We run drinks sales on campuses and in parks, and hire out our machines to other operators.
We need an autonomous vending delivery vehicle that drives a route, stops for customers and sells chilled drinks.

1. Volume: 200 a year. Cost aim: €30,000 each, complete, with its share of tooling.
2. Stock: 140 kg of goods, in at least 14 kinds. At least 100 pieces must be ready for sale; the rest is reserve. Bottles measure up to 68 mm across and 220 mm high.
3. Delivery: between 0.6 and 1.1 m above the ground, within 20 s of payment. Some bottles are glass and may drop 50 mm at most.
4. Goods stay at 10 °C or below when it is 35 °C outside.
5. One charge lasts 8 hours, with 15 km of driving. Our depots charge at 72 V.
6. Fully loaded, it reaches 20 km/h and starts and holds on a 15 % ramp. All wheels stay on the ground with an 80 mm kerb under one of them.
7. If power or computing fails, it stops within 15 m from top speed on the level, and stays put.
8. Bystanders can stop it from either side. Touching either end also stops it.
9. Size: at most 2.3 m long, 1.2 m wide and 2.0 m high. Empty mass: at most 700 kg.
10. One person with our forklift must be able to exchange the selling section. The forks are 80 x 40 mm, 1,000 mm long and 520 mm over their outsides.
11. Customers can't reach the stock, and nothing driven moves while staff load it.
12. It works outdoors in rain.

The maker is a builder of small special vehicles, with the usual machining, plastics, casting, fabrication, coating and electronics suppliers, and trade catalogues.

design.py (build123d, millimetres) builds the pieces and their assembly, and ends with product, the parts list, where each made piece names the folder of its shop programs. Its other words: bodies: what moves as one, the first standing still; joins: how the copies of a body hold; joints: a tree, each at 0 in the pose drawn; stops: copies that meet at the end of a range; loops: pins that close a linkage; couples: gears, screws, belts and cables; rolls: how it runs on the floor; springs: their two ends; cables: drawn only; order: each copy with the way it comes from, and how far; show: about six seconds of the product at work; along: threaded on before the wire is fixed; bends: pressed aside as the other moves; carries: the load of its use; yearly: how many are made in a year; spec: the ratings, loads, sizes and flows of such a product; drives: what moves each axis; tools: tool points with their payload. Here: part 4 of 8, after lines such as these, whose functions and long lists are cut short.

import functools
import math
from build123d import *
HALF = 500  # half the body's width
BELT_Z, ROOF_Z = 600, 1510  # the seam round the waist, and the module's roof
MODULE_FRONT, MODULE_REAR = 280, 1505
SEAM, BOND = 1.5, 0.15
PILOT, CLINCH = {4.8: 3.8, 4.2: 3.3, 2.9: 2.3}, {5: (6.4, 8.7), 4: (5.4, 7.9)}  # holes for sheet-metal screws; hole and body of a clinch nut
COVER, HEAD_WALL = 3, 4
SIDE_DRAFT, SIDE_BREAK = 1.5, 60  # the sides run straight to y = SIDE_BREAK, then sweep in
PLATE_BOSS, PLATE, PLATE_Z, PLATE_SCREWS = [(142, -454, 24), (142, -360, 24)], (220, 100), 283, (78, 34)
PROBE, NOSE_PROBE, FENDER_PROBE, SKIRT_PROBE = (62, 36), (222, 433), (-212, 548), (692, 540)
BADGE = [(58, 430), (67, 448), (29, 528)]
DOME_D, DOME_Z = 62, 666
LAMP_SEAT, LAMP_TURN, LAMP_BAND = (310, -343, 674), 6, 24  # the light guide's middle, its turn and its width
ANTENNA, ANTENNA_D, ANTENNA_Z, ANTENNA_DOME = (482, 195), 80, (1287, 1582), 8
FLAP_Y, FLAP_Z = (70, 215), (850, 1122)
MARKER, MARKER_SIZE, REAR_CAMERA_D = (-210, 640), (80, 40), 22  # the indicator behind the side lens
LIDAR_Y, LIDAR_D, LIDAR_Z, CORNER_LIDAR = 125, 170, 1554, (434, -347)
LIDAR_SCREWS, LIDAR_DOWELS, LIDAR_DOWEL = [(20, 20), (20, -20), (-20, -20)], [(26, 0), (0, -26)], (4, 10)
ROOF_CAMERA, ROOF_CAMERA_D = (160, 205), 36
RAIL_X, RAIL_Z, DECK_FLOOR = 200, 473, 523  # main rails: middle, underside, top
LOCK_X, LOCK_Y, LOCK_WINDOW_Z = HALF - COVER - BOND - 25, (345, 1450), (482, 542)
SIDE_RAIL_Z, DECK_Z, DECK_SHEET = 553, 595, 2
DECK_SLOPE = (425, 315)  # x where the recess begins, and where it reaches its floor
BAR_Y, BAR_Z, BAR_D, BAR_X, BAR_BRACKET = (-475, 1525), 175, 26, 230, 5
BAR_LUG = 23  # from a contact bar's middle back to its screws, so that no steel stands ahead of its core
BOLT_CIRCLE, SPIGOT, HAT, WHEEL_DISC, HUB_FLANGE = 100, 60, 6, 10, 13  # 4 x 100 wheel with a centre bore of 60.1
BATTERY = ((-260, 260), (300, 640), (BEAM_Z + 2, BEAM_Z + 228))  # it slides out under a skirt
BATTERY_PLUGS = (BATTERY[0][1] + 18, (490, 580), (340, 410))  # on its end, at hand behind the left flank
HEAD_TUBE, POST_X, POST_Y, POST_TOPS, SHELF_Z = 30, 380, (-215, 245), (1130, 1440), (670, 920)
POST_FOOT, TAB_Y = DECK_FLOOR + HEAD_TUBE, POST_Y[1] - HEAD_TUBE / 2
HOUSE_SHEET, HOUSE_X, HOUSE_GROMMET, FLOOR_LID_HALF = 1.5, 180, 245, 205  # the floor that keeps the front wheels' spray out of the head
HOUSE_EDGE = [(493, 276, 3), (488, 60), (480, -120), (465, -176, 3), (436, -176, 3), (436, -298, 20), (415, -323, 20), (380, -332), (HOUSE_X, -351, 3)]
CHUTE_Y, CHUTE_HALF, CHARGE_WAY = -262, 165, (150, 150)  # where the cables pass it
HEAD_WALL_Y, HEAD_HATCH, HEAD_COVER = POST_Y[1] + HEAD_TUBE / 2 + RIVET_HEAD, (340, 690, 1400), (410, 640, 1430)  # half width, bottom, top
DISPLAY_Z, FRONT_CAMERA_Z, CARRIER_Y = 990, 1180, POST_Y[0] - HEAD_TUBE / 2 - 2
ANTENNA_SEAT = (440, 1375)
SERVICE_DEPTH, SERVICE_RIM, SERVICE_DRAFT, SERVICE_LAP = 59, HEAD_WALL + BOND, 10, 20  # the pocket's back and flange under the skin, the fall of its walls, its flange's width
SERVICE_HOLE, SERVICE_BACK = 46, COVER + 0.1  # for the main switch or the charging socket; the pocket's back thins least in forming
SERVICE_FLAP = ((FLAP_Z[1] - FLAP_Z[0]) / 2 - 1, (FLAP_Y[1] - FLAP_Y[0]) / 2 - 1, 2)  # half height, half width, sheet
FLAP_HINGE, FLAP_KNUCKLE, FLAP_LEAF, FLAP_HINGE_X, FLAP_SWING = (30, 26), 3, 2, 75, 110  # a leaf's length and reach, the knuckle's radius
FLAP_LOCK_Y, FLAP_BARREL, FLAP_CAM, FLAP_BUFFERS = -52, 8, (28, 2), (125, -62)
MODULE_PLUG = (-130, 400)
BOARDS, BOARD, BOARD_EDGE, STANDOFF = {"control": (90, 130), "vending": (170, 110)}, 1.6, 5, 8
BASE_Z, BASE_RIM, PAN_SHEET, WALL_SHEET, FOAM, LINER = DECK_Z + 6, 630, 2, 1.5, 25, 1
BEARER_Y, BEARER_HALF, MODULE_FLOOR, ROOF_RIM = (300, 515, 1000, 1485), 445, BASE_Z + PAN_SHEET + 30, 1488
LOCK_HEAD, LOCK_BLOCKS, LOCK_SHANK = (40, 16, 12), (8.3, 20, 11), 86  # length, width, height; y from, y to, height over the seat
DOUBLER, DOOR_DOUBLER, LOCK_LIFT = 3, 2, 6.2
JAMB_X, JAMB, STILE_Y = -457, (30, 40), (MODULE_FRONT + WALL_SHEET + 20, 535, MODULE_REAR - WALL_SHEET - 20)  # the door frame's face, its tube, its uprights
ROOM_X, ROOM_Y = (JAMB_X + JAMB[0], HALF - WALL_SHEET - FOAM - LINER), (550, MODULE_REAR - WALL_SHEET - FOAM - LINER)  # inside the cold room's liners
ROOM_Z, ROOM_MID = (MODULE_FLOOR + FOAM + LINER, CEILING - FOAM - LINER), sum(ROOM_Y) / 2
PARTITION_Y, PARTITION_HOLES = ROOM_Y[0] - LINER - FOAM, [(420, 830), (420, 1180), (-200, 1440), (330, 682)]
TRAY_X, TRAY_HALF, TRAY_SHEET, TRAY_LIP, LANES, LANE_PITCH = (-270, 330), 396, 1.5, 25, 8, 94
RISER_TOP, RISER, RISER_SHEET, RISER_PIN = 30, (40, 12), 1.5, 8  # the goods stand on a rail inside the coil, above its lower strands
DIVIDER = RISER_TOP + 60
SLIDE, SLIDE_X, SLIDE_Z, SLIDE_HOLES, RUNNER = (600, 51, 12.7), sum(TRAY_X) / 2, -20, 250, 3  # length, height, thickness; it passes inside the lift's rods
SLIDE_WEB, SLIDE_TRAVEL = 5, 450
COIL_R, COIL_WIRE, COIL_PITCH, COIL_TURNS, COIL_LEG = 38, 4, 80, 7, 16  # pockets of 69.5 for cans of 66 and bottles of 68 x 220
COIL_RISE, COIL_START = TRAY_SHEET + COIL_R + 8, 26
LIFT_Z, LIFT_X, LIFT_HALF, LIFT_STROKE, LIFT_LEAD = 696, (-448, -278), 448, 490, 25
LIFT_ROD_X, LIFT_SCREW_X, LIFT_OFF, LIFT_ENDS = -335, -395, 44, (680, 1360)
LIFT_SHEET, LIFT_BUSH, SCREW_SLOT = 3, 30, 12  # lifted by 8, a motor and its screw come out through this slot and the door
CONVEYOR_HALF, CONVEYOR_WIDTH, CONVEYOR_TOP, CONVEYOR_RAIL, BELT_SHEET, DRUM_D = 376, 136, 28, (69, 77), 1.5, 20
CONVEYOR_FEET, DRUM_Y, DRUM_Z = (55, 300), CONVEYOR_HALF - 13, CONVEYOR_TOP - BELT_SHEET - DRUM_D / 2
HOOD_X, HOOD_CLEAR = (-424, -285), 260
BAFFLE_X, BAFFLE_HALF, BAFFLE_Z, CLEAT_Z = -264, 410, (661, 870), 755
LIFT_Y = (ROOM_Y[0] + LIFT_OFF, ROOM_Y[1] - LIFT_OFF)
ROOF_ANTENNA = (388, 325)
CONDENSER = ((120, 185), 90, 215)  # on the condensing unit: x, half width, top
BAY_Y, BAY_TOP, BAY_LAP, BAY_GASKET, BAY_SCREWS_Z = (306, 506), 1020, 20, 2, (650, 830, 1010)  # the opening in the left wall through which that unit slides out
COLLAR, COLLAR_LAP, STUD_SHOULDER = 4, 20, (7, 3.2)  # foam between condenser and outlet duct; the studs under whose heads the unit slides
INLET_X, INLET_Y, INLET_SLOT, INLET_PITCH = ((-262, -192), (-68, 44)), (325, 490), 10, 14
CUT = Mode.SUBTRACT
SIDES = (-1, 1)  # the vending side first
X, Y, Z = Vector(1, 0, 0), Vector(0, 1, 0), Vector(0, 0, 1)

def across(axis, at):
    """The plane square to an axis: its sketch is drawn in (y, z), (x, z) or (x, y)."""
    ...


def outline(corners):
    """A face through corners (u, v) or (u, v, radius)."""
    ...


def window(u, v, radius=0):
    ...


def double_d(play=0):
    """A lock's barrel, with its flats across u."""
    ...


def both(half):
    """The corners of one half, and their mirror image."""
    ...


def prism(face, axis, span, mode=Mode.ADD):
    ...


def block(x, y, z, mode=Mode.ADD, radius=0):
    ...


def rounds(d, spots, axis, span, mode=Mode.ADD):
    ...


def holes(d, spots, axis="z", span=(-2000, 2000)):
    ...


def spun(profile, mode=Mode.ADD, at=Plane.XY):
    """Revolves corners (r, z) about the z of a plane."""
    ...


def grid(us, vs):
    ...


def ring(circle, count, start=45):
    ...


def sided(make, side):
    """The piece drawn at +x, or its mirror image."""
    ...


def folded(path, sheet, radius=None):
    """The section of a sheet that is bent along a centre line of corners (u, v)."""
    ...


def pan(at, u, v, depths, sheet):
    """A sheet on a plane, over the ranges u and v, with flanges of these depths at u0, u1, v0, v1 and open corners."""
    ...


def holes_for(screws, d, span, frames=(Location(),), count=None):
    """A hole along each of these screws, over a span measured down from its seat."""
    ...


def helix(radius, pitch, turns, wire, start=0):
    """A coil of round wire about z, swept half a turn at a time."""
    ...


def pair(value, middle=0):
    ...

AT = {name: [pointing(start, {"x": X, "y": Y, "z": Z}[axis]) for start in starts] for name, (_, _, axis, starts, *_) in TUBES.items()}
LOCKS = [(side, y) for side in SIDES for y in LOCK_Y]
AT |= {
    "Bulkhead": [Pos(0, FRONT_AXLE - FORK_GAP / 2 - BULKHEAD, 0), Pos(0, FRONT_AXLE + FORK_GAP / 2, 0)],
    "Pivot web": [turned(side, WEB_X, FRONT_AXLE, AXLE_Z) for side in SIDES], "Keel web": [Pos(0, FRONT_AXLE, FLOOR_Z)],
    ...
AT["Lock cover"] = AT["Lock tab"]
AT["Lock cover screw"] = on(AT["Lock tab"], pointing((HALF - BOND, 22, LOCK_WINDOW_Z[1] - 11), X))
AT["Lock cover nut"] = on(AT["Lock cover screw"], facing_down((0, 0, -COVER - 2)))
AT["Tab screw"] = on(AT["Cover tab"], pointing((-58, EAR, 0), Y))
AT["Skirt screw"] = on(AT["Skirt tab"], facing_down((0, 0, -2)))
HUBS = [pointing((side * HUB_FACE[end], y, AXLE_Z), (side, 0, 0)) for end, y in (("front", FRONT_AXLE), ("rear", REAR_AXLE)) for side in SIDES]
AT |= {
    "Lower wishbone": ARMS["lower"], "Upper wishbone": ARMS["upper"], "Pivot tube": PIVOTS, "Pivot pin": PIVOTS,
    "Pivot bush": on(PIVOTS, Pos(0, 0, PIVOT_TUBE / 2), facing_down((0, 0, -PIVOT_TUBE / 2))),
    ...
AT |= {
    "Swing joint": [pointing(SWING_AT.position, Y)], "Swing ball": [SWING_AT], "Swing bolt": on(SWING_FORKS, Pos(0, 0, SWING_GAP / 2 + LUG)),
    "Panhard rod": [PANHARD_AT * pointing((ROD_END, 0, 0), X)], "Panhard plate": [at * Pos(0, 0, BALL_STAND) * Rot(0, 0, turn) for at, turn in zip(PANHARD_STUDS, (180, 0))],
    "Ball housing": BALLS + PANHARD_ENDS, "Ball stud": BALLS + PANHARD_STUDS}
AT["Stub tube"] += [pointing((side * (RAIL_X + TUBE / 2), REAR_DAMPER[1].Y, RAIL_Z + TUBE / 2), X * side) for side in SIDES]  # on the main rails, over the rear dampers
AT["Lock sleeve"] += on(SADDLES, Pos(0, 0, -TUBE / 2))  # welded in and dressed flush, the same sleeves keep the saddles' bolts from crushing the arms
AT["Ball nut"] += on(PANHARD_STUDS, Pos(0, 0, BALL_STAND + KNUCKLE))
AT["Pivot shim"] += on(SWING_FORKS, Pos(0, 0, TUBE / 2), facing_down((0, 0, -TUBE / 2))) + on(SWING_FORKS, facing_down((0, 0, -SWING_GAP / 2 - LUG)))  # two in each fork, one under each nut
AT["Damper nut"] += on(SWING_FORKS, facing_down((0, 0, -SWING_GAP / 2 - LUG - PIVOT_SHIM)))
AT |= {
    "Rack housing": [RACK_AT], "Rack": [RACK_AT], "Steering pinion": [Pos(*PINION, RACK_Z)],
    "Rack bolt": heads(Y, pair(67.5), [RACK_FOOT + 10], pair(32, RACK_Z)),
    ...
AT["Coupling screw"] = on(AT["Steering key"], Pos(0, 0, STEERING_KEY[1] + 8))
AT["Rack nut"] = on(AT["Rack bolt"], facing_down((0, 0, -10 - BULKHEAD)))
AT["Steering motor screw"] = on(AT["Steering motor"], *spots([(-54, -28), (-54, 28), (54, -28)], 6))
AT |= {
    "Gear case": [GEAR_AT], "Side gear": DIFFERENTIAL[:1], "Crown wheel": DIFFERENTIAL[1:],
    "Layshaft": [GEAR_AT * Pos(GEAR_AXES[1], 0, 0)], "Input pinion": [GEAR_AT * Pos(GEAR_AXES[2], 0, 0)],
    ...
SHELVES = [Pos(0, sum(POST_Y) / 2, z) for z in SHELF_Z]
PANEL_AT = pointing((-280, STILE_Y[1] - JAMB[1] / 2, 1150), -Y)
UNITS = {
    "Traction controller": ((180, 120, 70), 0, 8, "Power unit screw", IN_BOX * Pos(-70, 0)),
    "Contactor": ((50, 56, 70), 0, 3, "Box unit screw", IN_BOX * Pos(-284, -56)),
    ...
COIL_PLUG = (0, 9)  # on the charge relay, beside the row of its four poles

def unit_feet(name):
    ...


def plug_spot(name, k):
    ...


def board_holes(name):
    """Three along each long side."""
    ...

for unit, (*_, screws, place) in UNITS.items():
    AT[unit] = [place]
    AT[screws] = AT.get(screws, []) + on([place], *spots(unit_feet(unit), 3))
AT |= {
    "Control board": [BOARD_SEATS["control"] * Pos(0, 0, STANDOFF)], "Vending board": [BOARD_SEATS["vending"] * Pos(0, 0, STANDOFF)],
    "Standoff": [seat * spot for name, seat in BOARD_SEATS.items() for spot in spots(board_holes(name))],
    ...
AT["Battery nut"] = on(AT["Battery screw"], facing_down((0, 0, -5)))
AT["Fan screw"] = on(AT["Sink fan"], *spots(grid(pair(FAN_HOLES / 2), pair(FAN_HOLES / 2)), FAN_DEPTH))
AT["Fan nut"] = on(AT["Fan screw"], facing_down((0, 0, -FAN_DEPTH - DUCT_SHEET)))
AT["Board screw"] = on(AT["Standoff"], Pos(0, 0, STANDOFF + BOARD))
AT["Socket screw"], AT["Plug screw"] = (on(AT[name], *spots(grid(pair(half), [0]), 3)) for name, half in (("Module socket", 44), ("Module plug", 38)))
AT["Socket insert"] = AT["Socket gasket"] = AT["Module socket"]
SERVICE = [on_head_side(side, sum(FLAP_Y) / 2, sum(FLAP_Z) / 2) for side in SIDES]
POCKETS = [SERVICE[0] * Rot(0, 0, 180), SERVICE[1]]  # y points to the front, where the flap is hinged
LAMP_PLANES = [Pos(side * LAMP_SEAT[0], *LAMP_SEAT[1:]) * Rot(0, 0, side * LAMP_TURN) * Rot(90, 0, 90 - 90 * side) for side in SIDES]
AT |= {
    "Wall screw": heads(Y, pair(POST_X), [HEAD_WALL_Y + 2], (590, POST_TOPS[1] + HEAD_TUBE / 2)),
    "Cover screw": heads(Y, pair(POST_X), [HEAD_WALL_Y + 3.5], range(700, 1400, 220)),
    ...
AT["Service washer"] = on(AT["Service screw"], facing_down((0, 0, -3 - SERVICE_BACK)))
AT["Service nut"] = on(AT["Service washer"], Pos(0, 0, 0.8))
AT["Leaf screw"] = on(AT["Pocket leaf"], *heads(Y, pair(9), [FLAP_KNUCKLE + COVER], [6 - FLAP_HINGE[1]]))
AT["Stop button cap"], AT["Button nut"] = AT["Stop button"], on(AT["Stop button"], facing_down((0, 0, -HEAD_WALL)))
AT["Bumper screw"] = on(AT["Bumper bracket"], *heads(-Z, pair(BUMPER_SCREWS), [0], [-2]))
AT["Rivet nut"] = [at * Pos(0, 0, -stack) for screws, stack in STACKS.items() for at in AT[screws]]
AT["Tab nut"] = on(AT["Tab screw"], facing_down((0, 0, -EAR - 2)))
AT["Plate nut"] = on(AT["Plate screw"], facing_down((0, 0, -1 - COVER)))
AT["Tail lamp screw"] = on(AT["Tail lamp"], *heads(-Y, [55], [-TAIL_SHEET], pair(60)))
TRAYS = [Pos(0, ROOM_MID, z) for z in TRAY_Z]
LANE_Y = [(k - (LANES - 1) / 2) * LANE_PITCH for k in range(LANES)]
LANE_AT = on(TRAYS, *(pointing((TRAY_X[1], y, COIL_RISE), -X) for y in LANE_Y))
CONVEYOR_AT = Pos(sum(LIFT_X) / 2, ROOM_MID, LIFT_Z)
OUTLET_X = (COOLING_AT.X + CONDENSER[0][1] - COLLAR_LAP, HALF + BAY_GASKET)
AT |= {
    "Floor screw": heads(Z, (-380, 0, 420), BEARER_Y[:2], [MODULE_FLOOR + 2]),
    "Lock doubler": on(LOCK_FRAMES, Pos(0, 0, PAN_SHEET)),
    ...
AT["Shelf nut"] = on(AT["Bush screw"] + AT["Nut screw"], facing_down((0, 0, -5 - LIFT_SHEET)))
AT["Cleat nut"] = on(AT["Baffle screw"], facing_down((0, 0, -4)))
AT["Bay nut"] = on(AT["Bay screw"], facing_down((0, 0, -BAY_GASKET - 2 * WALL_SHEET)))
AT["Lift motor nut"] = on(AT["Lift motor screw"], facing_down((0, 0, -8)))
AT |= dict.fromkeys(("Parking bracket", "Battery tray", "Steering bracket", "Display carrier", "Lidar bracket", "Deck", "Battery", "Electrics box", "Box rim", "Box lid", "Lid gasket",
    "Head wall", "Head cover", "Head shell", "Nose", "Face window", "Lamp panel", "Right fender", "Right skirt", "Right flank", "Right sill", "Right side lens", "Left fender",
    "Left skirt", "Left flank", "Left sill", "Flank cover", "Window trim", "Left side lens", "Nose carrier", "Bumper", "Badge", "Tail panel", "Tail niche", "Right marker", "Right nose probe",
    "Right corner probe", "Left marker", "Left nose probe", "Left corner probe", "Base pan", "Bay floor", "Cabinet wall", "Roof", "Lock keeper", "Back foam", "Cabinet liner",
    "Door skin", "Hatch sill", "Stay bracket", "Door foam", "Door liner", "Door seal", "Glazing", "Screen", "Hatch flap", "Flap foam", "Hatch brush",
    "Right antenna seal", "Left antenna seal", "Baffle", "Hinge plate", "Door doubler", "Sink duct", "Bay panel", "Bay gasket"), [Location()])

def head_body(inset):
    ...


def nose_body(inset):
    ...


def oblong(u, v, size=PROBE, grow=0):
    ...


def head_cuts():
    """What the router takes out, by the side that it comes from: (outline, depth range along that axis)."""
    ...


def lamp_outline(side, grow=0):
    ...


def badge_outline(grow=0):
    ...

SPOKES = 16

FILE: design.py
def make_wheel_trim():
    with BuildPart() as trim:
        bore = SPIGOT / 2 + 0.05
        spun([(bore, WHEEL_DISC + 0.3), (38, WHEEL_DISC + 0.3), (38, 20.5), (44, 22), (44, 29), (36, 33, 30), (0, 35), (0, 30), (bore, 28)])
        with BuildSketch(Plane.XY.offset(26.5)):
            with PolarLocations(0, SPOKES):
                add(spoke_outline())
        extrude(amount=4)
        holes_for("Trim screw", 4, (-1, 9), HUBS[:1], 1)
    return trim.part


def spoke_outline():
    with BuildSketch(mode=Mode.PRIVATE) as spoke:
        with BuildLine():
            ThreePointArc((35, -2.5), (104, 2), (158, 36))
            Line((158, 36), (152, 50))
            ThreePointArc((152, 50), (102, 7), (35, 2.5))
            Line((35, 2.5), (35, -2.5))
        make_face()
    return spoke.sketch.face()


def make_contact_bar(front):
    """A rubber safety edge that gives 20, on an aluminium core with two lugs behind it."""
    reach, back = (505, 150) if front else (485, 0)
    with BuildPart() as bar:
        with BuildLine(mode=Mode.PRIVATE) as path:
            FilletPolyline((-reach, back), (-reach, 0), (reach, 0), (reach, back), radius=95) if front else Line((-reach, 0), (reach, 0))
        sweep(Plane(path.wire() @ 0, x_dir=Z, z_dir=path.wire() % 0) * outline([(-BAR_D / 2, -BAR_D / 2, 4), (BAR_D / 2, -BAR_D / 2, 11), (BAR_D / 2, BAR_D / 2, 11), (-BAR_D / 2, BAR_D / 2, 4)]), path.wire())
        for x in pair(BAR_X):
            block(pair(24, x), (0, BAR_LUG + 9), (-BAR_D / 2, 0), radius=4)
        holes_for("Bar screw", 6, (BAR_BRACKET, 18), AT["Front bar"], 4)
    return bar.part


# ---------------------------------------------------------------- bought units on a flange, battery and connectors
def flange_of(name):
    width, depth, _ = UNITS[name][0]
    block(pair(width / 2 + 16), pair(depth / 2), (0, 3), radius=4)
    holes(5.5, unit_feet(name), "z", (0, 3))


def make_unit(name):
    (width, depth, height), fins, plugs, *_ = UNITS[name]
    with BuildPart() as unit:
        flange_of(name)
        block(pair(width / 2), pair(depth / 2), (3, height), radius=4)
        if fins:
            with Locations((0, 22, height)), GridLocations(width / (fins + 1), 0, fins, 1):
                Box(width / (fins + 1) - 4, depth, 24, mode=CUT)
        if plugs:
            rounds(12, [plug_spot(name, k) for k in range(plugs)], "z", (height, height + 8))
        if name == "Charge relay":
            rounds(12, [COIL_PLUG], "z", (height, height + 8))
        if name == "Front camera":
            rounds(20, [(-24, 0), (24, 0)], "z", (height, height + 5))
    return unit.part


def make_brake_unit():
    """An electric cylinder on a tandem master cylinder, with its reservoir."""
    with BuildPart() as unit:
        flange_of("Brake unit")
        block((-35, 35), (-38, 38), (3, 80), radius=10)
        rounds(66, [(0, 42)], "x", (35, 90))
        rounds(36, [(0, 42)], "x", (-90, -35))
        block((-86, -40), (14, 62), (22, 62), radius=8)
        rounds(26, [(-63, 42)], "y", (62, 72))
    return unit.part


def make_battery():
    x, y, z = BATTERY
    with BuildPart() as pack:
        block(pair(x[1] + 26), y, (z[0], z[0] + 3), radius=6)
        block(x, y, z, radius=12)
        block(pair(x[1] + 2), (y[0] - 2, y[1] + 2), (z[1] - 30, z[1] - 24), radius=14)  # lid flange
        prism(window(*BATTERY_PLUGS[1:], 5), "x", (x[1], BATTERY_PLUGS[0]))
        holes_for("Battery screw", 6.6, (0, 3))
    return pack.part


def make_grommet():
    # sealing compound closes it round its cables
    with BuildPart() as grommet:
        spun([(14, 2), (19, 2, 1), (19, 0), (17, 0), (17, -2), (19, -2), (17, -5), (14, -5)])
    return grommet.part


def chute(grow):
    return window(pair(CHUTE_HALF + grow), pair(17 + grow), 12 + grow)


def make_chute_grommet():
    # sealing compound closes it round its cables
    with BuildPart() as grommet:
        for grow, span in ((2, (0, 2)), (0, (-2, 0)), (1, (-4, -2))):
            prism(chute(grow), "z", span)
        prism(chute(-3), "z", (-4, 2), CUT)
    return grommet.part


def make_board(name):
    with BuildPart() as board:
        block(*(pair(size / 2) for size in BOARDS[name]), (0, BOARD), radius=3)
        holes(3.2, board_holes(name))
    return board.part


SOCKET_TOP, SOCKET_FLOOR, SOCKET_FLOAT = BASE_Z - 2 - DECK_FLOOR - DECK_SHEET, 40, 3


def plug_pocket(grow):
    """The outline of the pocket for the plug's nose, grown by so much."""
    return window(pair(22 + grow), pair(14 + grow), 4 + grow)


def make_module_plug():
    with BuildPart() as plug:
        block(pair(46), pair(20), (0, 3), radius=6)
        block(pair(28), pair(20), (3, 18), radius=6)
        prism(plug_pocket(-0.3), "z", (-22, 0))
        chamfer(plug.edges().group_by(Axis.Z)[0], 2)
        holes_for("Plug screw", 4.5, (0, 3), AT["Module plug"])
    return plug.part


def make_module_socket():
    with BuildPart() as shell:
        block(pair(52), pair(25), (0, 3), radius=6)
        prism(plug_pocket(SOCKET_FLOAT + 8), "z", (3, SOCKET_TOP))
        prism(plug_pocket(SOCKET_FLOAT + 4), "z", (SOCKET_FLOOR, SOCKET_TOP), CUT)
        holes(4, [(0, SOCKET_FLOOR + 1.5)], "y", (18, 30))  # drain
        holes_for("Socket screw", 4.5, (0, 3), AT["Module socket"])
    return shell.part


def make_socket_insert():
    """It floats further than the locks let the module stray, and its funnel finds the plug's nose; its springs are left out"""
    with BuildPart() as insert:
        prism(plug_pocket(4), "z", (SOCKET_FLOOR, SOCKET_TOP))
        prism(plug_pocket(0), "z", (SOCKET_TOP - 20, SOCKET_TOP), CUT)
        chamfer(insert.faces().sort_by(Axis.Z)[-1].inner_wires()[0].edges(), 3)
    return insert.part


def make_socket_gasket():
    """Drawn free: the module squeezes it from 3 to 2."""
    span = (SOCKET_TOP, SOCKET_TOP + 3)
    with BuildPart() as gasket:
        prism(plug_pocket(SOCKET_FLOAT + 8), "z", span)
        prism(plug_pocket(SOCKET_FLOAT + 4), "z", span, CUT)
    return gasket.part


# ---------------------------------------------------------------- inside the head
def make_wheel_house():
    """It lies on the head's sills and follows the fender and the nose."""
    span = pair(HOUSE_SHEET / 2)
    with BuildPart() as house:
        prism(outline([(HOUSE_X, HOUSE_EDGE[0][1], 3), *HOUSE_EDGE]), "z", span)
        for y in POST_Y:
            block(pair(HEAD_TUBE / 2 + 3, POST_X), pair(HEAD_TUBE / 2 + 3, y), span, CUT, 5)  # clears the post's weld
        holes(34, [(HOUSE_GROMMET, CHUTE_Y)])
        holes_for("Floor lid screw", PILOT[4.8], (1, 5), AT["Wheel house"][1:])
    return house.part


def make_floor_lid():
    """Closes the floor between the wheel houses once the steering is in."""
    with BuildPart() as lid:
        block(pair(FLOOR_LID_HALF), (HOUSE_EDGE[-1][1] + 1, HOUSE_EDGE[0][1]), (0, 2), radius=6)
        prism(Pos(0, CHUTE_Y) * chute(0), "z", (0, 2), CUT)
        holes(34, [CHARGE_WAY])
        holes_for("Floor lid screw", 5.5, (0, 2), AT["Floor lid"])
        holes_for("Horn screw", PILOT[4.8], (2, 6), AT["Floor lid"])
    return lid.part


def make_head_shelf():
    with BuildPart() as shelf:
        pan(Plane.XY, pair(POST_X + HEAD_TUBE / 2), pair(205), (0, 0, 20, 20), 2)
        holes_for("Shelf screw", 5.5, (0, 2), SHELVES[:1], 4)
        holes_for("Head unit screw", PILOT[4.8], (2, 6), SHELVES)
        for x in pair(335):
            block(pair(20, x), pair(120), (0, 2), CUT, 19)  # cable ways
    return shelf.part


def make_display_carrier():
    with BuildPart() as carrier:
        wall = (CARRIER_Y, CARRIER_Y + 2)
        prism(outline(both([(POST_X + 10, DISPLAY_Z - 85, 5), (POST_X + 10, DISPLAY_Z + 85, 5), (90, DISPLAY_Z + 85, 20), (62, FRONT_CAMERA_Z + 22, 5)])), "y", wall)
        prism(window(pair(230), pair(50, DISPLAY_Z), 20), "y", wall, CUT)
        holes(24, [(0, FRONT_CAMERA_Z - 50)], "y")
        holes_for("Display screw", PILOT[4.8], (2, 6))
    return carrier.part


def make_lidar_bracket():
    foot = POST_TOPS[1] + HEAD_TUBE + 2
    with BuildPart() as bracket:
        prism(folded([(HEAD_WALL_Y - 2, foot), (TAB_Y - 6, foot), (TAB_Y - 6, LIDAR_Z - 2), (LIDAR_Y - 60, LIDAR_Z - 2)], 4), "x", pair(65))
        holes(30, [(0, LIDAR_Y)], "z", (LIDAR_Z - 4, LIDAR_Z))
        holes_for("Lidar screw", 6.6, (0, 4))
    return bracket.part


def make_antenna_bracket():
    with BuildPart() as bracket:
        prism(folded([(POST_X - 12 - ANTENNA_SEAT[0], -1.5), (-1.5, -1.5), (-1.5, -55)], 3), "z", pair(40))
        holes_for("Antenna screw", 5.5, (0, 3), AT["Antenna bracket"][:1], 2)
    return bracket.part


def make_head_wall():
    with BuildPart() as wall:
        span = (HEAD_WALL_Y, HEAD_WALL_Y + 2)
        prism(outline(both([(494, POST_FOOT + 7, 3), (494, 1502, 54), (178, 1508, 10), (138, 1562, 30)])), "y", span)
        half, low, top = HEAD_HATCH
        prism(outline(both([(half - 40, low), (half, low + 40), (half, top - 70), (half - 70, top)])), "y", span, CUT)
        holes_for("Wall screw", 5.5, (0, 2))
        holes_for("Cover screw", 5.5, (1, 4))
    return wall.part


def make_head_cover():
    half, low, top = HEAD_COVER
    with BuildPart() as cover:
        span = (HEAD_WALL_Y + 2, HEAD_WALL_Y + 3.5)
        prism(outline(both([(half - 35, low, 15), (half, low + 35, 15), (half, top - 55, 15), (half - 70, top, 15)])), "y", span)
        holes_for("Cover screw", 5.5, (0, 2))
        slot = window(pair(40), pair(2.5), 2)  # air for the computer
        extrude([across("y", span[0]) * (Pos(*at) * slot) for at in grid(range(-200, 201, 100), (760, 775, 790, 1310, 1325, 1340))], amount=2, dir=Y, mode=CUT)
    return cover.part


def service_flange(grow=0):
    """It ends at the front where the shell sweeps in."""
    return pair(SERVICE_FLAP[0] + SERVICE_LAP + grow), (FLAP_LOCK_Y - FLAP_CAM[0] - 4 - SERVICE_LAP - grow, sum(FLAP_Y) / 2 - SIDE_BREAK + grow)

@functools.cache
def service_body(grow):
    """The room in a service pocket and before its flange, grown by so much. At the rear it reaches behind the shell, for the lock's cam."""
    (high, wide, _), rear = SERVICE_FLAP, FLAP_LOCK_Y - FLAP_CAM[0] - 4
    mouth = outline(both([(80, rear, 25), (high, -35, 25), (high, wide, 25)]))
    mouth = Face(mouth.outer_wire().offset_2d(grow * math.tan(math.radians(45 - SERVICE_DRAFT / 2)))) if grow else mouth
    with BuildPart(mode=Mode.PRIVATE) as room:
        extrude(across("z", -SERVICE_RIM - grow) * -mouth, amount=SERVICE_DEPTH - SERVICE_RIM, dir=-Z, taper=SERVICE_DRAFT)
        fillet(room.edges().group_by(Axis.Z)[0], 6 + grow)
        block(*service_flange(10), (-SERVICE_RIM - grow, 0.5 - SERVICE_RIM))
        fillet(room.faces().filter_by(Plane.XY).sort_by(Axis.Z)[1].inner_wires()[0].edges(), 5 - grow)
    return room.part


def make_service_tray():
    """A pocket of one skin, bonded to the shell all round. Its floor falls outward, and drains through the gap under the flap."""
    with BuildPart() as tray:
        add(service_body(COVER))
        block(*service_flange(), (-2 * SERVICE_DEPTH, 0), Mode.INTERSECT)
        add(service_body(0), mode=CUT)
        holes(SERVICE_HOLE, [(0, 0)])
        holes_for("Service screw", 4.5, (2, 7), SERVICE[:1], 2)
        holes_for("Leaf screw", 3.4, (-1, COVER + 1), POCKETS[:1], 4)
    return tray.part


def make_service_flap():
    high, wide, sheet = SERVICE_FLAP
    span = (-BOND - sheet, -BOND)
    with BuildPart() as flap:
        block(pair(high), pair(wide), span, radius=9)
        for x in pair(FLAP_HINGE_X):
            block(pair(FLAP_HINGE[0] / 2 + 1, x), (wide - 2 * FLAP_KNUCKLE, wide + 5), span, CUT, 1)
        prism(Pos(0, FLAP_LOCK_Y) * double_d(0.3), "z", span, CUT)
    return flap.part


def make_hinge_leaf(moving):
    """Half a torque hinge about x: one leaf lies on the pocket's wall, the other behind the flap."""
    # its friction clip and its stop are left out
    (length, reach), r = FLAP_HINGE, FLAP_KNUCKLE
    with BuildPart() as leaf:
        if moving:
            block(pair(length / 2), (-reach, -1), (-r - FLAP_LEAF, -r))
            block(pair(length / 4), (-r, -1), (-r, 0))
            rounds(2 * r, [(0, 0)], "x", pair(length / 4))
            holes(r + 0.04, [(0, 0)], "x")
        else:
            block(pair(length / 2), (r - FLAP_LEAF, r), (-reach, 0))
            rounds(2 * r, [(0, 0)], "x", pair(length / 2))
            holes(2 * r + 0.6, [(0, 0)], "x", pair(length / 4 + 0.1))
            rounds(r, [(0, 0)], "x", pair(length / 2))
            holes_for("Leaf screw", 3, (COVER, COVER + FLAP_LEAF), AT["Pocket leaf"][:1], 2)
    return leaf.part


def make_flap_lock():
    with BuildPart() as body:
        spun([(0, 0), (9.5, 0), (9.5, 0.6), (8, 1.5), (0, 1.5)])
        prism(double_d(), "z", (-FLAP_BARREL, 0))
        holes(10.05, [(0, 0)])
        holes(12.05, [(0, 0)], "z", (0, 2))
    return body.part


def make_flap_lock_plug():
    seat = -FLAP_BARREL - 1
    with BuildPart() as plug:
        spun([(0, seat), (6, seat), (6, -FLAP_BARREL - 0.1), (5, -FLAP_BARREL - 0.1), (5, 0.05), (6, 0.05), (6, 1.5), (0, 1.5)])
        block(pair(3.5), pair(3.5), (seat - FLAP_CAM[1] + 0.2, seat))
        block(pair(3), pair(0.75), (-2, 2), CUT)  # key slot
        holes(4, [(0, 0)], "z", (seat - FLAP_CAM[1], seat + 5))
    return plug.part


def make_flap_cam():
    """Cranked, so that its tip bears behind the shell."""
    reach, sheet = FLAP_CAM
    tip = FLAP_BARREL + 1 + BOND - HEAD_WALL - sheet / 2
    with BuildPart() as cam:
        prism(folded([(8, -sheet / 2), (-11, -sheet / 2), (-17, tip), (-reach, tip)], sheet), "x", pair(7))
        block(pair(3.55), pair(3.55), (-sheet, 0), CUT)
    return cam.part


def make_service_fitting(socket):
    with BuildPart() as fitting:
        block((-48, 48), (-32, 32), (0, 3), radius=10)
        spun([(0, -32), (22, -32), (22, 3), (29, 3), (29, 24), (0, 24)])
        holes(4.5, [(-40, 0), (40, 0)])
        if socket:
            holes(9, ring(30, 5), "z", (8, 24))
        else:
            block((-27, 27), (-6, 6), (24, 42), radius=4)
    return fitting.part


# ---------------------------------------------------------------- lamps and sensors
def tangent_plane(body, start, way):
    """Where a line from outside meets the skin; z points outward."""
    point, normal = min(body.find_intersection_points(Axis(start, way)), key=lambda hit: (hit[0] - Vector(start)).length)
    return Plane(point, z_dir=normal)


@functools.cache
def make_let_in(which, side):
    """A probe or marker lamp whose face follows the slope of the cover that it is let into."""
    if side < 0:
        return sided(make_let_in(which, 1), side)
    face, axis, body, (u, v), proud = {"nose": (oblong(*NOSE_PROBE), "y", nose_body, NOSE_PROBE, 2), "fender": (oblong(*FENDER_PROBE), "x", nose_body, FENDER_PROBE, 1.5),
                                       "marker": (oblong(*MARKER, MARKER_SIZE), "x", head_body, MARKER, -1.2)}[which]
    seat = tangent_plane(body(0), (u, -600, v), Y) if axis == "y" else tangent_plane(body(0), (600, u, v), -X)
    with BuildPart() as fitting:
        prism(face, axis, pair(26, seat.origin.Y if axis == "y" else seat.origin.X))
        split(bisect_by=seat.offset(proud), keep=Keep.BOTTOM)
    return fitting.part


def make_flat_probe():
    with BuildPart() as probe:
        prism(oblong(0, 0, grow=1.5), "z", (0, 2))
        chamfer(probe.edges().group_by(Axis.Z)[-1], 1)
        prism(oblong(0, 0), "z", (-COVER, 0))
        rounds(22, [(-14, 0), (14, 0)], "z", (-22, -COVER))
        holes(16, [(-14, 0), (14, 0)], "z", (1.5, 2))
    return probe.part


@functools.cache
def make_head_lamp(side):
    if side < 0:
        return sided(make_head_lamp(1), side)
    with BuildPart() as lamp:
        prism(lamp_outline(1), "y", (-380, -305))
        split(bisect_by=Plane(LAMP_PLANES[1]), keep=Keep.BOTTOM)
    return lamp.part


def make_light_guide():
    with BuildPart() as guide:
        rim = (Pos(-LAMP_SEAT[0], -LAMP_SEAT[2]) * lamp_outline(1, -1.5)).outer_wire()
        prism(Face(rim), "z", (0, 4))
        prism(Face(rim.offset_2d(-LAMP_BAND)), "z", (0, 4), CUT)
        block((-120, 0), (-3, 3), (0, 4), CUT)
    return guide.part


def make_camera_dome():
    r = DOME_D / 2
    with BuildPart() as dome:
        spun([(0, -30), (r, -30), (r, 5), (r - 3, 5), (r - 3, 32, 26), (0, 32)])
    return dome.part


def make_badge():
    (_, low), _, (_, top) = BADGE
    front = Plane((0, -409, low), x_dir=X, z_dir=(0, low - top, 20))
    with BuildPart(mode=Mode.PRIVATE) as room:
        prism(Face(badge_outline().outer_wire().offset_2d(-3)), "y", (-420, -360))
        split(bisect_by=front.offset(-3), keep=Keep.BOTTOM)
    with BuildPart() as badge:
        prism(badge_outline(), "y", (-420, -366))
        split(bisect_by=front, keep=Keep.BOTTOM)
        add(room.part, mode=CUT)
    return badge.part


def make_number_plate():
    with BuildPart() as plate:
        block(pair(PLATE[0] / 2), pair(PLATE[1] / 2), (0, 1), radius=6)
        for x in pair(PLATE_SCREWS[0]):
            block(pair(8, x), pair(2.25, PLATE_SCREWS[1]), (0, 1), CUT, 2.2)
    return plate.part


def make_corner_lidar():
    with BuildPart() as lidar:
        spun([(0, 0), (51.5, 0), (51.5, 18), (50, 19), (50, 56), (51.5, 57), (51.5, 72, 4), (0, 72)])
        holes(6, LIDAR_SCREWS, "z", (0, 12))
        holes(LIDAR_DOWEL[0] + 0.03, LIDAR_DOWELS, "z", (0, 6))
    return lidar.part


def make_roof_lidar():
    r = LIDAR_D / 2
    with BuildPart() as lidar:
        spun([(0, 0), (r, 0), (r, 26), (r - 3, 28), (r - 3, 84), (r, 86), (r, 106, 6), (61, 106), (61, 156), (8, 156), (8, 168), (0, 168)])
        with Locations((0, 0, 132)), PolarLocations(61, 24):
            Box(14, 7, 44, mode=CUT)
        holes_for("Lidar screw", 6, (4, 16), AT["Roof lidar"])
    return lidar.part


def make_lidar_seal():
    """Bonded into the shell, and drawn free: the lidar squeezes it by a fifth. Its flange sheds the rain."""
    r = LIDAR_D / 2
    with BuildPart() as seal:
        spun([(r - 0.5, -8), (r + 1.95, -8), (r + 1.95, 2.5), (r + 7, 2.5), (r + 7, 6, 2), (r + 0.5, 6), (r - 0.5, 4)])
    return seal.part


@functools.cache
def make_antenna_seal(side):
    """The bead that fills the shell's cut-out round an antenna."""
    if side < 0:
        return sided(make_antenna_seal(1), side)
    (slot, across_x), (hole, across_z) = head_cuts()["side"][0], head_cuts()["top"][1]
    film = 0.05
    r = ANTENNA_D / 2 + film
    with BuildPart() as bead:
        prism(Face(slot.outer_wire().offset_2d(-film)), "x", (across_x[0] + film, across_x[1]))
        prism(Face(hole.outer_wire().offset_2d(-2 * film)), "z", across_z)
        add(head_body(0), mode=Mode.INTERSECT)
        add(head_body(HEAD_WALL), mode=CUT)
        spun([(0, ANTENNA_Z[0] - film), (r, ANTENNA_Z[0] - film, r - 2), (r, ANTENNA_Z[1]), (0, ANTENNA_Z[1])], CUT, Plane((*ANTENNA, 0)))
    return bead.part


def make_satellite_antenna():
    with BuildPart() as antenna:
        spun([(0, 14), (8, 14), (8, 0), (70, 0), (130, 5, 2), (130, 11, 3), (70, 20, 300), (0, 20)])
    return antenna.part


def make_roof_camera():
    with BuildPart() as camera:
        spun([(0, 0), (ROOF_CAMERA_D / 2, 0), (ROOF_CAMERA_D / 2, 68, 6), (0, 68)])
        block((0, 36), (-16, 16), (40, 66), radius=4)
        rounds(18, [(0, 53)], "x", (36, 42))
    return camera.part


def make_antenna():
    r, height = ANTENNA_D / 2, ANTENNA_Z[1] - ANTENNA_Z[0]
    with BuildPart() as antenna:
        spun([(0, 0), (r, 0, r - 2), (r, height - ANTENNA_DOME, 3), (r / 2 - 1, height, 90), (0, height)])
        spun([(r - 0.6, height - 26), (r, height - 26), (r, height - 25), (r - 0.6, height - 25)], CUT)  # the cap's seam
        rounds(14, [(0, 153)], "x", (r - 5, r + 1))  # lens of the status lamp
        block((ANTENNA_SEAT[0] - ANTENNA[0], -30), pair(12), pair(38, ANTENNA_SEAT[1] - ANTENNA_Z[0]))
        holes_for("Antenna screw", 5, (3, 14), AT["Antenna"][:1], 2)
    return antenna.part


def make_stop_button():
    with BuildPart() as button:
        spun([(0, -40), (18, -40), (18, -16), (24, -16), (24, 0), (31, 0), (31, 2), (28, 4), (20, 4), (20, -4), (0, -4)])
    return button.part


def make_stop_cap():
    with BuildPart() as cap:
        spun([(0, -4), (19.8, -4), (19.8, 5, 2), (0, 6)])
    return cap.part


def make_rear_radar():
    with BuildPart() as radar:
        block(pair(60), pair(21), (0, 56), radius=10)
        chamfer(radar.edges().group_by(Axis.Z)[-1], 5)
        holes_for("Radar screw", 5, (2, 12), AT["Rear radar"])
    return radar.part


def make_rear_camera():
    with BuildPart() as camera:
        spun([(0, -25), (REAR_CAMERA_D / 2, -25), (REAR_CAMERA_D / 2, 0), (15, 0), (15, 3), (8, 7), (0, 8)])
    return camera.part


def make_tail_lamp():
    with BuildPart() as lamp:
        prism(outline([(0, -115, 6), (86, -115, 60), (86, 115, 60), (0, 115, 6), (0, 82, 6), (28, 82, 20), (28, -82, 20), (0, -82, 6)]), "y", (0, 16))
        chamfer(lamp.edges().group_by(Axis.Y)[-1], 4)
        holes_for("Tail lamp screw", 4, (2, 12), AT["Tail lamp"][:1], 2)
    return lamp.part


# ---------------------------------------------------------------- the module's cabinet
def lock_slot(x=0, y=0):
    return window(pair(LOCK_HEAD[1] / 2 + 2, x), pair(LOCK_HEAD[0] / 2 + 2, y), 2)


def bay_vents():
    """Air for the condenser, drawn from the deck's recess: 240 cm2."""
    return [window(pair(INLET_SLOT / 2, x), INLET_Y, 4) for first, last in INLET_X for x in range(first, last + 1, INLET_PITCH)]


def make_base_pan():
    with BuildPart() as base:
        pan(Plane.XY.offset(BASE_Z), pair(HALF), (MODULE_FRONT, MODULE_REAR), (BASE_RIM - BASE_Z,) * 4, PAN_SHEET)
        plug = window(pair(23, MODULE_PLUG[0]), pair(15, MODULE_PLUG[1]), 4)
        for face in (*(lock_slot(side * LOCK_X, y) for side, y in LOCKS), plug, *bay_vents()):
            prism(face, "z", (BASE_Z, BASE_Z + PAN_SHEET), CUT)
        holes_for("Plug screw", PILOT[4.2], (2, 6))
    return base.part


def make_lock_doubler():
    with BuildPart() as plate:
        block(pair(23), pair(29), (0, DOUBLER), radius=4)
        prism(lock_slot(), "z", (0, DOUBLER), CUT)
    return plate.part


def make_guide_strip():
    """An inverted right trapezoid: its slope centres the module in the deck's recess, its upright face steadies it on the forks."""
    low, slope = DECK_FLOOR + DECK_SHEET + 3, (DECK_SLOPE[0] - DECK_SLOPE[1]) / (DECK_Z - DECK_SHEET - DECK_FLOOR)
    with BuildPart() as strip:
        prism(folded([(275, BASE_Z), (275, low), (DECK_SLOPE[1], low), (DECK_SLOPE[1] + (BASE_Z - 0.85 - low) * slope, BASE_Z - 0.85)], 2), "y", pair(590))
    return strip.part


def make_bay_floor():
    with BuildPart() as floor:
        block((ROOM_X[0] + 1, HALF - 4), (MODULE_FRONT + 4, PARTITION_Y - 1), (MODULE_FLOOR, MODULE_FLOOR + 2), radius=3)
        holes(30, [MODULE_PLUG])
        for first, last in INLET_X:
            block((first - INLET_SLOT, last + INLET_SLOT), INLET_Y, (MODULE_FLOOR, MODULE_FLOOR + 2), CUT, 8)
        holes_for("Floor screw", 5.5, (0, 2))
        holes_for("Cooling nut", CLINCH[5][0], (0, 2))
    return floor.part


def u_section(x, y, sheet):
    """Open toward the door; x and y are its outer sizes."""
    front, rear, back = y[0] + sheet / 2, y[1] - sheet / 2, x[1] - sheet / 2
    return folded([(x[0], front), (back, front), (back, rear), (x[0], rear)], sheet)


def make_cabinet_wall():
    with BuildPart() as wall:
        prism(u_section((JAMB_X, HALF), (MODULE_FRONT, MODULE_REAR), WALL_SHEET), "z", (BASE_RIM, ROOF_RIM))
        prism(window(BAY_Y, (BASE_Z, BAY_TOP), 8), "x", (HALF - WALL_SHEET, HALF), CUT)
        holes_for("Bay nut", CLINCH[5][0], (0, WALL_SHEET))
    return wall.part


def bay_outline(grow):
    return window((BAY_Y[0] - grow, BAY_Y[1] + grow), (BASE_RIM - grow, BAY_TOP + grow), 8)


def make_bay_panel():
    """Comes off for cleaning or changing the condensing unit. Its grille of 220 cm2 lies inside the outlet duct."""
    face = HALF + BAY_GASKET
    with BuildPart() as panel:
        prism(bay_outline(BAY_LAP), "x", (face, face + WALL_SHEET))
        with BuildSketch(across("x", face)), Locations((sum(BAY_Y) / 2, MODULE_FLOOR + 2 + CONDENSER[2] / 2)), GridLocations(90, 12, 2, 17):
            SlotOverall(84, 8)
        extrude(amount=WALL_SHEET, mode=CUT)
        holes_for("Bay screw", 5.5, (0, WALL_SHEET))
    return panel.part


def make_bay_gasket():
    """Drawn free: the panel squeezes it from 3 to 2."""
    span = (HALF - 1, HALF + BAY_GASKET)
    with BuildPart() as gasket:
        prism(bay_outline(BAY_LAP - 1), "x", span)
        prism(bay_outline(1), "x", span, CUT)
        holes_for("Bay screw", 8, (0, 5))
    return gasket.part


def make_outlet_duct():
    """One of two halves. With the floor they lead all of the condenser's air out of the bay: 400 W warm its 150 m3/h by 8 K."""
    (_, half, top), off = CONDENSER, COLLAR + WALL_SHEET / 2
    with BuildPart() as duct:
        prism(folded([(half + off, 0.5), (half + off, top + off), (0, top + off)], WALL_SHEET), "x", pair((OUTLET_X[1] - OUTLET_X[0]) / 2))
    return duct.part


def make_condenser_collar():
    """Drawn free: the duct squeezes it from 5.5 to 4."""
    (_, face), half, top = CONDENSER
    span, free = (face - COLLAR_LAP, face - 10), COLLAR + 1.5
    with BuildPart() as collar:
        prism(outline(both([(half + free, 3), (half + free, top + free, free)])), "x", span)
        block(span, pair(half), (0, top), CUT)
    return collar.part


def make_cooling_stud():
    """DIN 923, M5."""
    (d, high), length = STUD_SHOULDER, 7
    with BuildPart() as stud:
        spun([(0, -length), (2, -length), (2.5, 0.5 - length), (2.5, 0), (d / 2, 0), (d / 2, high), (5.5, high), (5.5, high + 2.7, 0.5), (0, high + 2.7)])
        block(pair(6), pair(0.6), (high + 1.4, high + 3), CUT)
    return stud.part


def make_roof():
    with BuildPart() as roof:
        pan(Plane((0, 0, ROOF_Z), x_dir=-X, z_dir=-Z), pair(HALF), (MODULE_FRONT, MODULE_REAR), (ROOF_Z - ROOF_RIM,) * 4, WALL_SHEET)
        holes(12, [ROOF_ANTENNA])
    return roof.part


def make_roof_antenna():
    with BuildPart() as antenna:
        block(pair(82), pair(35), (0, 26), radius=12)
        fillet(antenna.edges().group_by(Axis.Z)[-1], 6)
    return antenna.part


def make_deck_foam():
    with BuildPart() as slab:
        block((ROOM_X[0], HALF - 4), (PARTITION_Y, MODULE_REAR - 4), (0, FOAM))
    return slab.part


def make_floor_foam():
    """Fills the pan between two bearers, so that the cold room's floor lies on it all over."""
    with BuildPart() as slab:
        block((ROOM_X[0], BEARER_HALF), (1, BEARER_Y[2] - BEARER_Y[1] - 31), (0, MODULE_FLOOR - BASE_Z - PAN_SHEET))
    return slab.part


def make_deck_liner():
    with BuildPart() as liner:
        block((ROOM_X[0], ROOM_X[1] + LINER), (ROOM_Y[0] - LINER, ROOM_Y[1] + LINER), (0, LINER))
    return liner.part


def make_end_foam(partition):
    with BuildPart() as slab:
        prism(window((ROOM_X[0], ROOM_X[1] + LINER), (ROOM_Z[0] - LINER, ROOM_Z[1] + LINER)), "y", (0, FOAM))
        if partition:
            holes(34, PARTITION_HOLES, "y")
    return slab.part


def make_back_foam():
    with BuildPart() as slab:
        block((ROOM_X[1] + LINER, HALF - WALL_SHEET), (PARTITION_Y, MODULE_REAR - 4), (ROOM_Z[0] - LINER, ROOM_Z[1] + LINER))
    return slab.part


def make_cabinet_liner():
    with BuildPart() as liner:
        prism(u_section((ROOM_X[0], ROOM_X[1] + LINER), (ROOM_Y[0] - LINER, ROOM_Y[1] + LINER), LINER), "z", ROOM_Z)
        holes(34, PARTITION_HOLES, "y", (PARTITION_Y, ROOM_Y[0] + 1))
    return liner.part


def make_partition_sleeve():
    # putty closes it round its pipes or cables
    with BuildPart() as sleeve:
        spun([(14, 2), (21, 2, 1), (21, 0), (16.95, 0), (16.95, -LINER - FOAM), (14, -LINER - FOAM)])
    return sleeve.part


def make_control_panel():
    with BuildPart() as panel:
        block((-175, 130), pair(240), (0, 2), radius=8)
        holes_for("Panel screw", 5.5, (0, 2), [PANEL_AT])
        holes_for("Panel unit screw", PILOT[4.8], (2, 6), [PANEL_AT])
        holes_for("Standoff", 4.2, (-3, 1), [PANEL_AT])
    return panel.part


def make_condensing_unit():
    with BuildPart() as unit:
        flange_of("Condensing unit")
        spun([(0, 3), (65, 3, 20), (65, 145, 45), (0, 145)], at=Plane((-110, 0, 0)))  # compressor
        block((-42, -15), pair(50), (3, 110), radius=4)  # its drive
        block(CONDENSER[0], pair(CONDENSER[1]), (3, CONDENSER[2]))
        for x, y in unit_feet("Condensing unit")[:2]:
            block((x - 20, x + 4), pair(STUD_SHOULDER[0] / 2 + 0.25, y), (0, 3), CUT, 3.7)  # its inner feet are slotted
        rounds(170, [(0, 112)], "x", (80, 120))  # fan
        with Locations((CONDENSER[0][1], 0, 112)), GridLocations(0, 12, 1, 14):
            Box(20, 6, 180, mode=CUT)
    return unit.part


def make_evaporator():
    width, depth, height = UNITS["Evaporator"][0]
    with BuildPart() as unit:
        flange_of("Evaporator")
        block(pair(width / 2), pair(depth / 2), (3, height), radius=8)
        for x in pair(130):
            for r in range(25, 81, 18):
                spun([(r, height - 6), (r + 12, height - 6), (r + 12, height), (r, height)], CUT, Plane((x, 0, 0)))  # fan guard
    return unit.part


def make_evaporator_rail():
    with BuildPart() as rail:
        prism(folded([(-34, -13), (-16, -13), (-16, -1), (16, -1), (16, -13), (34, -13)], 2), "y", pair(110))
        holes_for("Evaporator screw", PILOT[4.8], (2, 6), AT["Evaporator rail"][:1], 2)
    return rail.part


def make_light_strip():
    with BuildPart() as strip:
        prism(outline([(-12, 0), (12, 0), (12, 9, 6), (-12, 9, 6)]), "z", (0, 590))
    return strip.part


# ---------------------------------------------------------------- trays and lift
def make_runner():
    """Holds a slide off the wall; a key reaches its screws from below."""
    wall, face, top = RUNNER / 2, ROOM_MID - ROOM_Y[0] - TRAY_HALF - SLIDE[2] - RUNNER / 2, 20
    with BuildPart() as runner:
        prism(folded([(wall, -55), (wall, top), (face, top), (face, -11)], RUNNER), "x", pair(SLIDE[0] / 2 - 20))
        holes_for("Runner screw", 4.5, (0, RUNNER), AT["Runner"][:1], 2)
    return runner.part


def make_slide_rail(moving):
    # balls, end stops and the locking lever are left out
    high = SLIDE[1] / 2
    section = ([(high - 2.05, SLIDE_WEB + 0.05), (high - 2.05, 9.45), (high - 6.6, 9.45), (high - 6.6, SLIDE[2])] if moving else
               [(high, 0), (high, 11), (high - 6.5, 11), (high - 6.5, 9.5), (high - 2, 9.5), (high - 2, SLIDE_WEB)])
    with BuildPart() as rail:
        prism(outline(both(section)), "x", pair(SLIDE[0] / 2))
        holes(4, grid(pair(SLIDE_HOLES), [0]))
    return rail.part


def make_tray():
    front, back, floor = TRAY_X[0] + TRAY_SHEET / 2, TRAY_X[1] - TRAY_SHEET / 2, TRAY_SHEET / 2
    with BuildPart() as tray:
        prism(folded([(front, -TRAY_LIP), (front, floor), (back, floor), (back, 80)], TRAY_SHEET), "y", pair(TRAY_HALF - 3.5))
        prism(folded(both([(TRAY_HALF - floor, -32), (TRAY_HALF - floor, floor)]), TRAY_SHEET), "x", (TRAY_X[0] + 3.5, TRAY_X[1] - 3.5))
        for y in LANE_Y:
            prism(window(pair(6, y), (COIL_RISE - 6, 100), 5.5), "x", pair(2, back), CUT)
        holes_for("Lane screw", PILOT[2.9], (2, 6), TRAYS[:1], 2 * LANES)
        holes_for("Riser screw", PILOT[2.9], (1, 4), TRAYS[:1], LANES)
        holes_for("Tray screw", 4.5, (0, 2), TRAYS[:1], 4)
    return tray.part


def make_divider():
    with BuildPart() as divider:
        prism(folded([(14, 0.5), (0, 0.5), (0, DIVIDER)], 1), "x", (TRAY_X[0] + 5, TRAY_X[1] - 8))
        prism(outline([(TRAY_X[0], DIVIDER - 35), (TRAY_X[0] + 45, DIVIDER + 1), (TRAY_X[0], DIVIDER + 1)]), "y", pair(2), CUT)
    return divider.part


def make_riser():
    """A channel through the coil. Its foot is screwed to the tray's lip, and its tongue hangs on the coil driver's pin."""
    (wide, deep), half, top = RISER, RISER_SHEET / 2, TRAY_SHEET + RISER_TOP
    front, back, neck = TRAY_X[0] - half, TRAY_X[1] - 12, TRAY_X[1] - COIL_START - 9
    with BuildPart() as riser:
        prism(folded([(front, 3 - TRAY_LIP), (front, top - half), (back, top - half), (back, COIL_RISE + 10)], RISER_SHEET), "y", pair(wide / 2 - 5))
        prism(folded(both([(wide / 2 - half, top - deep), (wide / 2 - half, top - half)]), RISER_SHEET), "x", (front + 5, neck))
        holes(RISER_PIN + 0.5, [(0, COIL_RISE)], "x")
        holes_for("Riser screw", 3.4, (0, 2), AT["Riser"][:1], 1)
    return riser.part


def make_lane_motor():
    with BuildPart() as motor:
        block(pair(36), pair(9), (-2.5, 0), radius=4)
        block(pair(24), pair(32), (-28, 0), radius=6)
        rounds(28, [(0, -12)], "z", (-64, -28))
        holes(3.4, [(-31, 0), (31, 0)])
        holes(8.05, [(0, 0)], "z", (-8, 0))
        holes(32, [(0, 0)], "z", (-16, -8))
    return motor.part


def make_coil_driver():
    with BuildPart() as driver:
        spun([(0, -15.9), (15, -15.9), (15, -8.1), (4, -8.1), (4, 5), (COIL_R + 6, 5), (COIL_R + 6, 9), (RISER_PIN / 2, 9), (RISER_PIN / 2, 17), (RISER_PIN / 2 - 2, 19), (0, 19)])
        block((COIL_R - 12, COIL_R + 5), (-COIL_LEG, -4), (9, COIL_START + 5), radius=2)
        holes(COIL_WIRE + 0.1, [(COIL_R, COIL_START)], "y")
        holes_for("Coil screw", 4, (0, 12), LANE_AT[:1], 1)
    return driver.part


def make_coil():
    with BuildPart() as coil:
        helix(COIL_R, COIL_PITCH, COIL_TURNS, COIL_WIRE)
        rounds(COIL_WIRE - 0.02, [(COIL_R, 0)], "y", (-COIL_LEG, 0.7))
    return coil.part

def screw_way(y):
    """The slot from a lead screw's place toward the door."""
    return window((-HALF, LIFT_SCREW_X + SCREW_SLOT / 2), pair(SCREW_SLOT / 2, y), 5)


def make_lift_bracket(head):
    with BuildPart() as bracket:
        prism(folded([(1.5, -32 if head else -17), (1.5, 0), (LIFT_OFF + 32, 0)], 3), "x", (ROOM_X[0], LIFT_ROD_X + (20 if head else 42)))
        holes(6.6, [(LIFT_ROD_X, LIFT_OFF)])
        holes(38.4 if head else 12, [(LIFT_SCREW_X, LIFT_OFF)])
        if head:
            holes_for("Lift motor screw", 4.5, (4, 9), AT["Lift head"][:1], 4)
            prism(screw_way(LIFT_OFF), "z", pair(2), CUT)
        else:
            holes_for("Lift sensor screw", 5, (2, 7), AT["Lift foot"][:1])
    return bracket.part


def make_lift_shelf():
    front, back, floor = LIFT_X[0] + LIFT_SHEET / 2, LIFT_X[1] - LIFT_SHEET / 2, -LIFT_SHEET / 2
    with BuildPart() as shelf:
        prism(folded([(front, 50), (front, floor), (back, floor), (back, 45)], LIFT_SHEET), "y", pair(LIFT_HALF))
        for side, y in zip(SIDES, LIFT_Y):
            block((-HALF, HOOD_X[0]), (side * (CONVEYOR_HALF + 14), side * LIFT_HALF), pair(60), CUT)
            prism(screw_way(y - ROOM_MID), "z", (-LIFT_SHEET, 0), CUT)
            holes(14, [(LIFT_ROD_X, y - ROOM_MID)])  # bushes and nuts float until their screws are tight
        holes_for("Shelf nut", CLINCH[4][0], (0, LIFT_SHEET), AT["Lift shelf"])
        holes_for("Conveyor screw", 3.4, (0, LIFT_SHEET), AT["Lift shelf"])
    return shelf.part


def make_lift_hood():
    """The ends and the top of the delivery box; at the hatch, the baffle is its back."""
    with BuildPart() as hood:
        prism(folded(both([(CONVEYOR_HALF + 3, 0), (CONVEYOR_HALF + 3, CONVEYOR_TOP + HOOD_CLEAR + 1)]), 2), "x", HOOD_X)
        prism(window((HOOD_X[1] - 12, HOOD_X[1] + 5), (8, 20), 4), "y", (-LIFT_HALF, 0), CUT)  # the conveyor's cable
    return hood.part


def make_conveyor_frame():
    # its idle roller is drawn as part of it
    inner, outer = CONVEYOR_RAIL
    with BuildPart() as frame:
        for side in SIDES:
            prism(window(pair(CONVEYOR_HALF), (0, CONVEYOR_TOP - 1), 4), "x", (side * inner, side * outer))
            block(pair(inner), pair(15, side * CONVEYOR_FEET[1]), (0, 4))
        block(pair(inner), (DRUM_D - DRUM_Y - 8, DRUM_Y), (DRUM_Z + 6, DRUM_Z + DRUM_D / 2 - 0.1))  # the bed that the belt slides on
        rounds(DRUM_D, [(DRUM_Y, DRUM_Z)], "x", pair(inner))
        holes(6.05, [(-DRUM_Y, DRUM_Z)], "x")
        holes_for("Conveyor screw", 3, (LIFT_SHEET, LIFT_SHEET + 4), [CONVEYOR_AT])
    return frame.part


def make_conveyor_belt():
    with BuildPart() as belt:
        with BuildSketch(Plane.YZ), Locations((0, DRUM_Z)):
            SlotCenterToCenter(2 * DRUM_Y, DRUM_D + 2 * BELT_SHEET)
            SlotCenterToCenter(2 * DRUM_Y, DRUM_D + 0.1, mode=CUT)
        extrude(amount=CONVEYOR_WIDTH / 2, both=True)
    return belt.part


def make_conveyor_drum():
    with BuildPart() as drum:
        rounds(DRUM_D, [(0, 0)], "z", pair(CONVEYOR_RAIL[0] - 0.2))
        rounds(6, [(0, 0)], "z", pair(CONVEYOR_RAIL[1]))
    return drum.part


def make_baffle():
    """Keeps a customer's hand from the reserve stock. It comes off for loading; the hood's ends hide its screws."""
    with BuildPart() as baffle:
        pan(across("x", BAFFLE_X), pair(BAFFLE_HALF, ROOM_MID), BAFFLE_Z, (0, 0, 20, 20), 2)
        with BuildSketch(across("x", BAFFLE_X)), Locations((ROOM_MID, sum(BAFFLE_Z) / 2)), GridLocations(40, 0, 18, 1):
            SlotOverall(130, 8, rotation=90)  # the cold air passes
        extrude(amount=2, mode=CUT)
        holes_for("Baffle screw", 5.5, (0, 2))
    return baffle.part
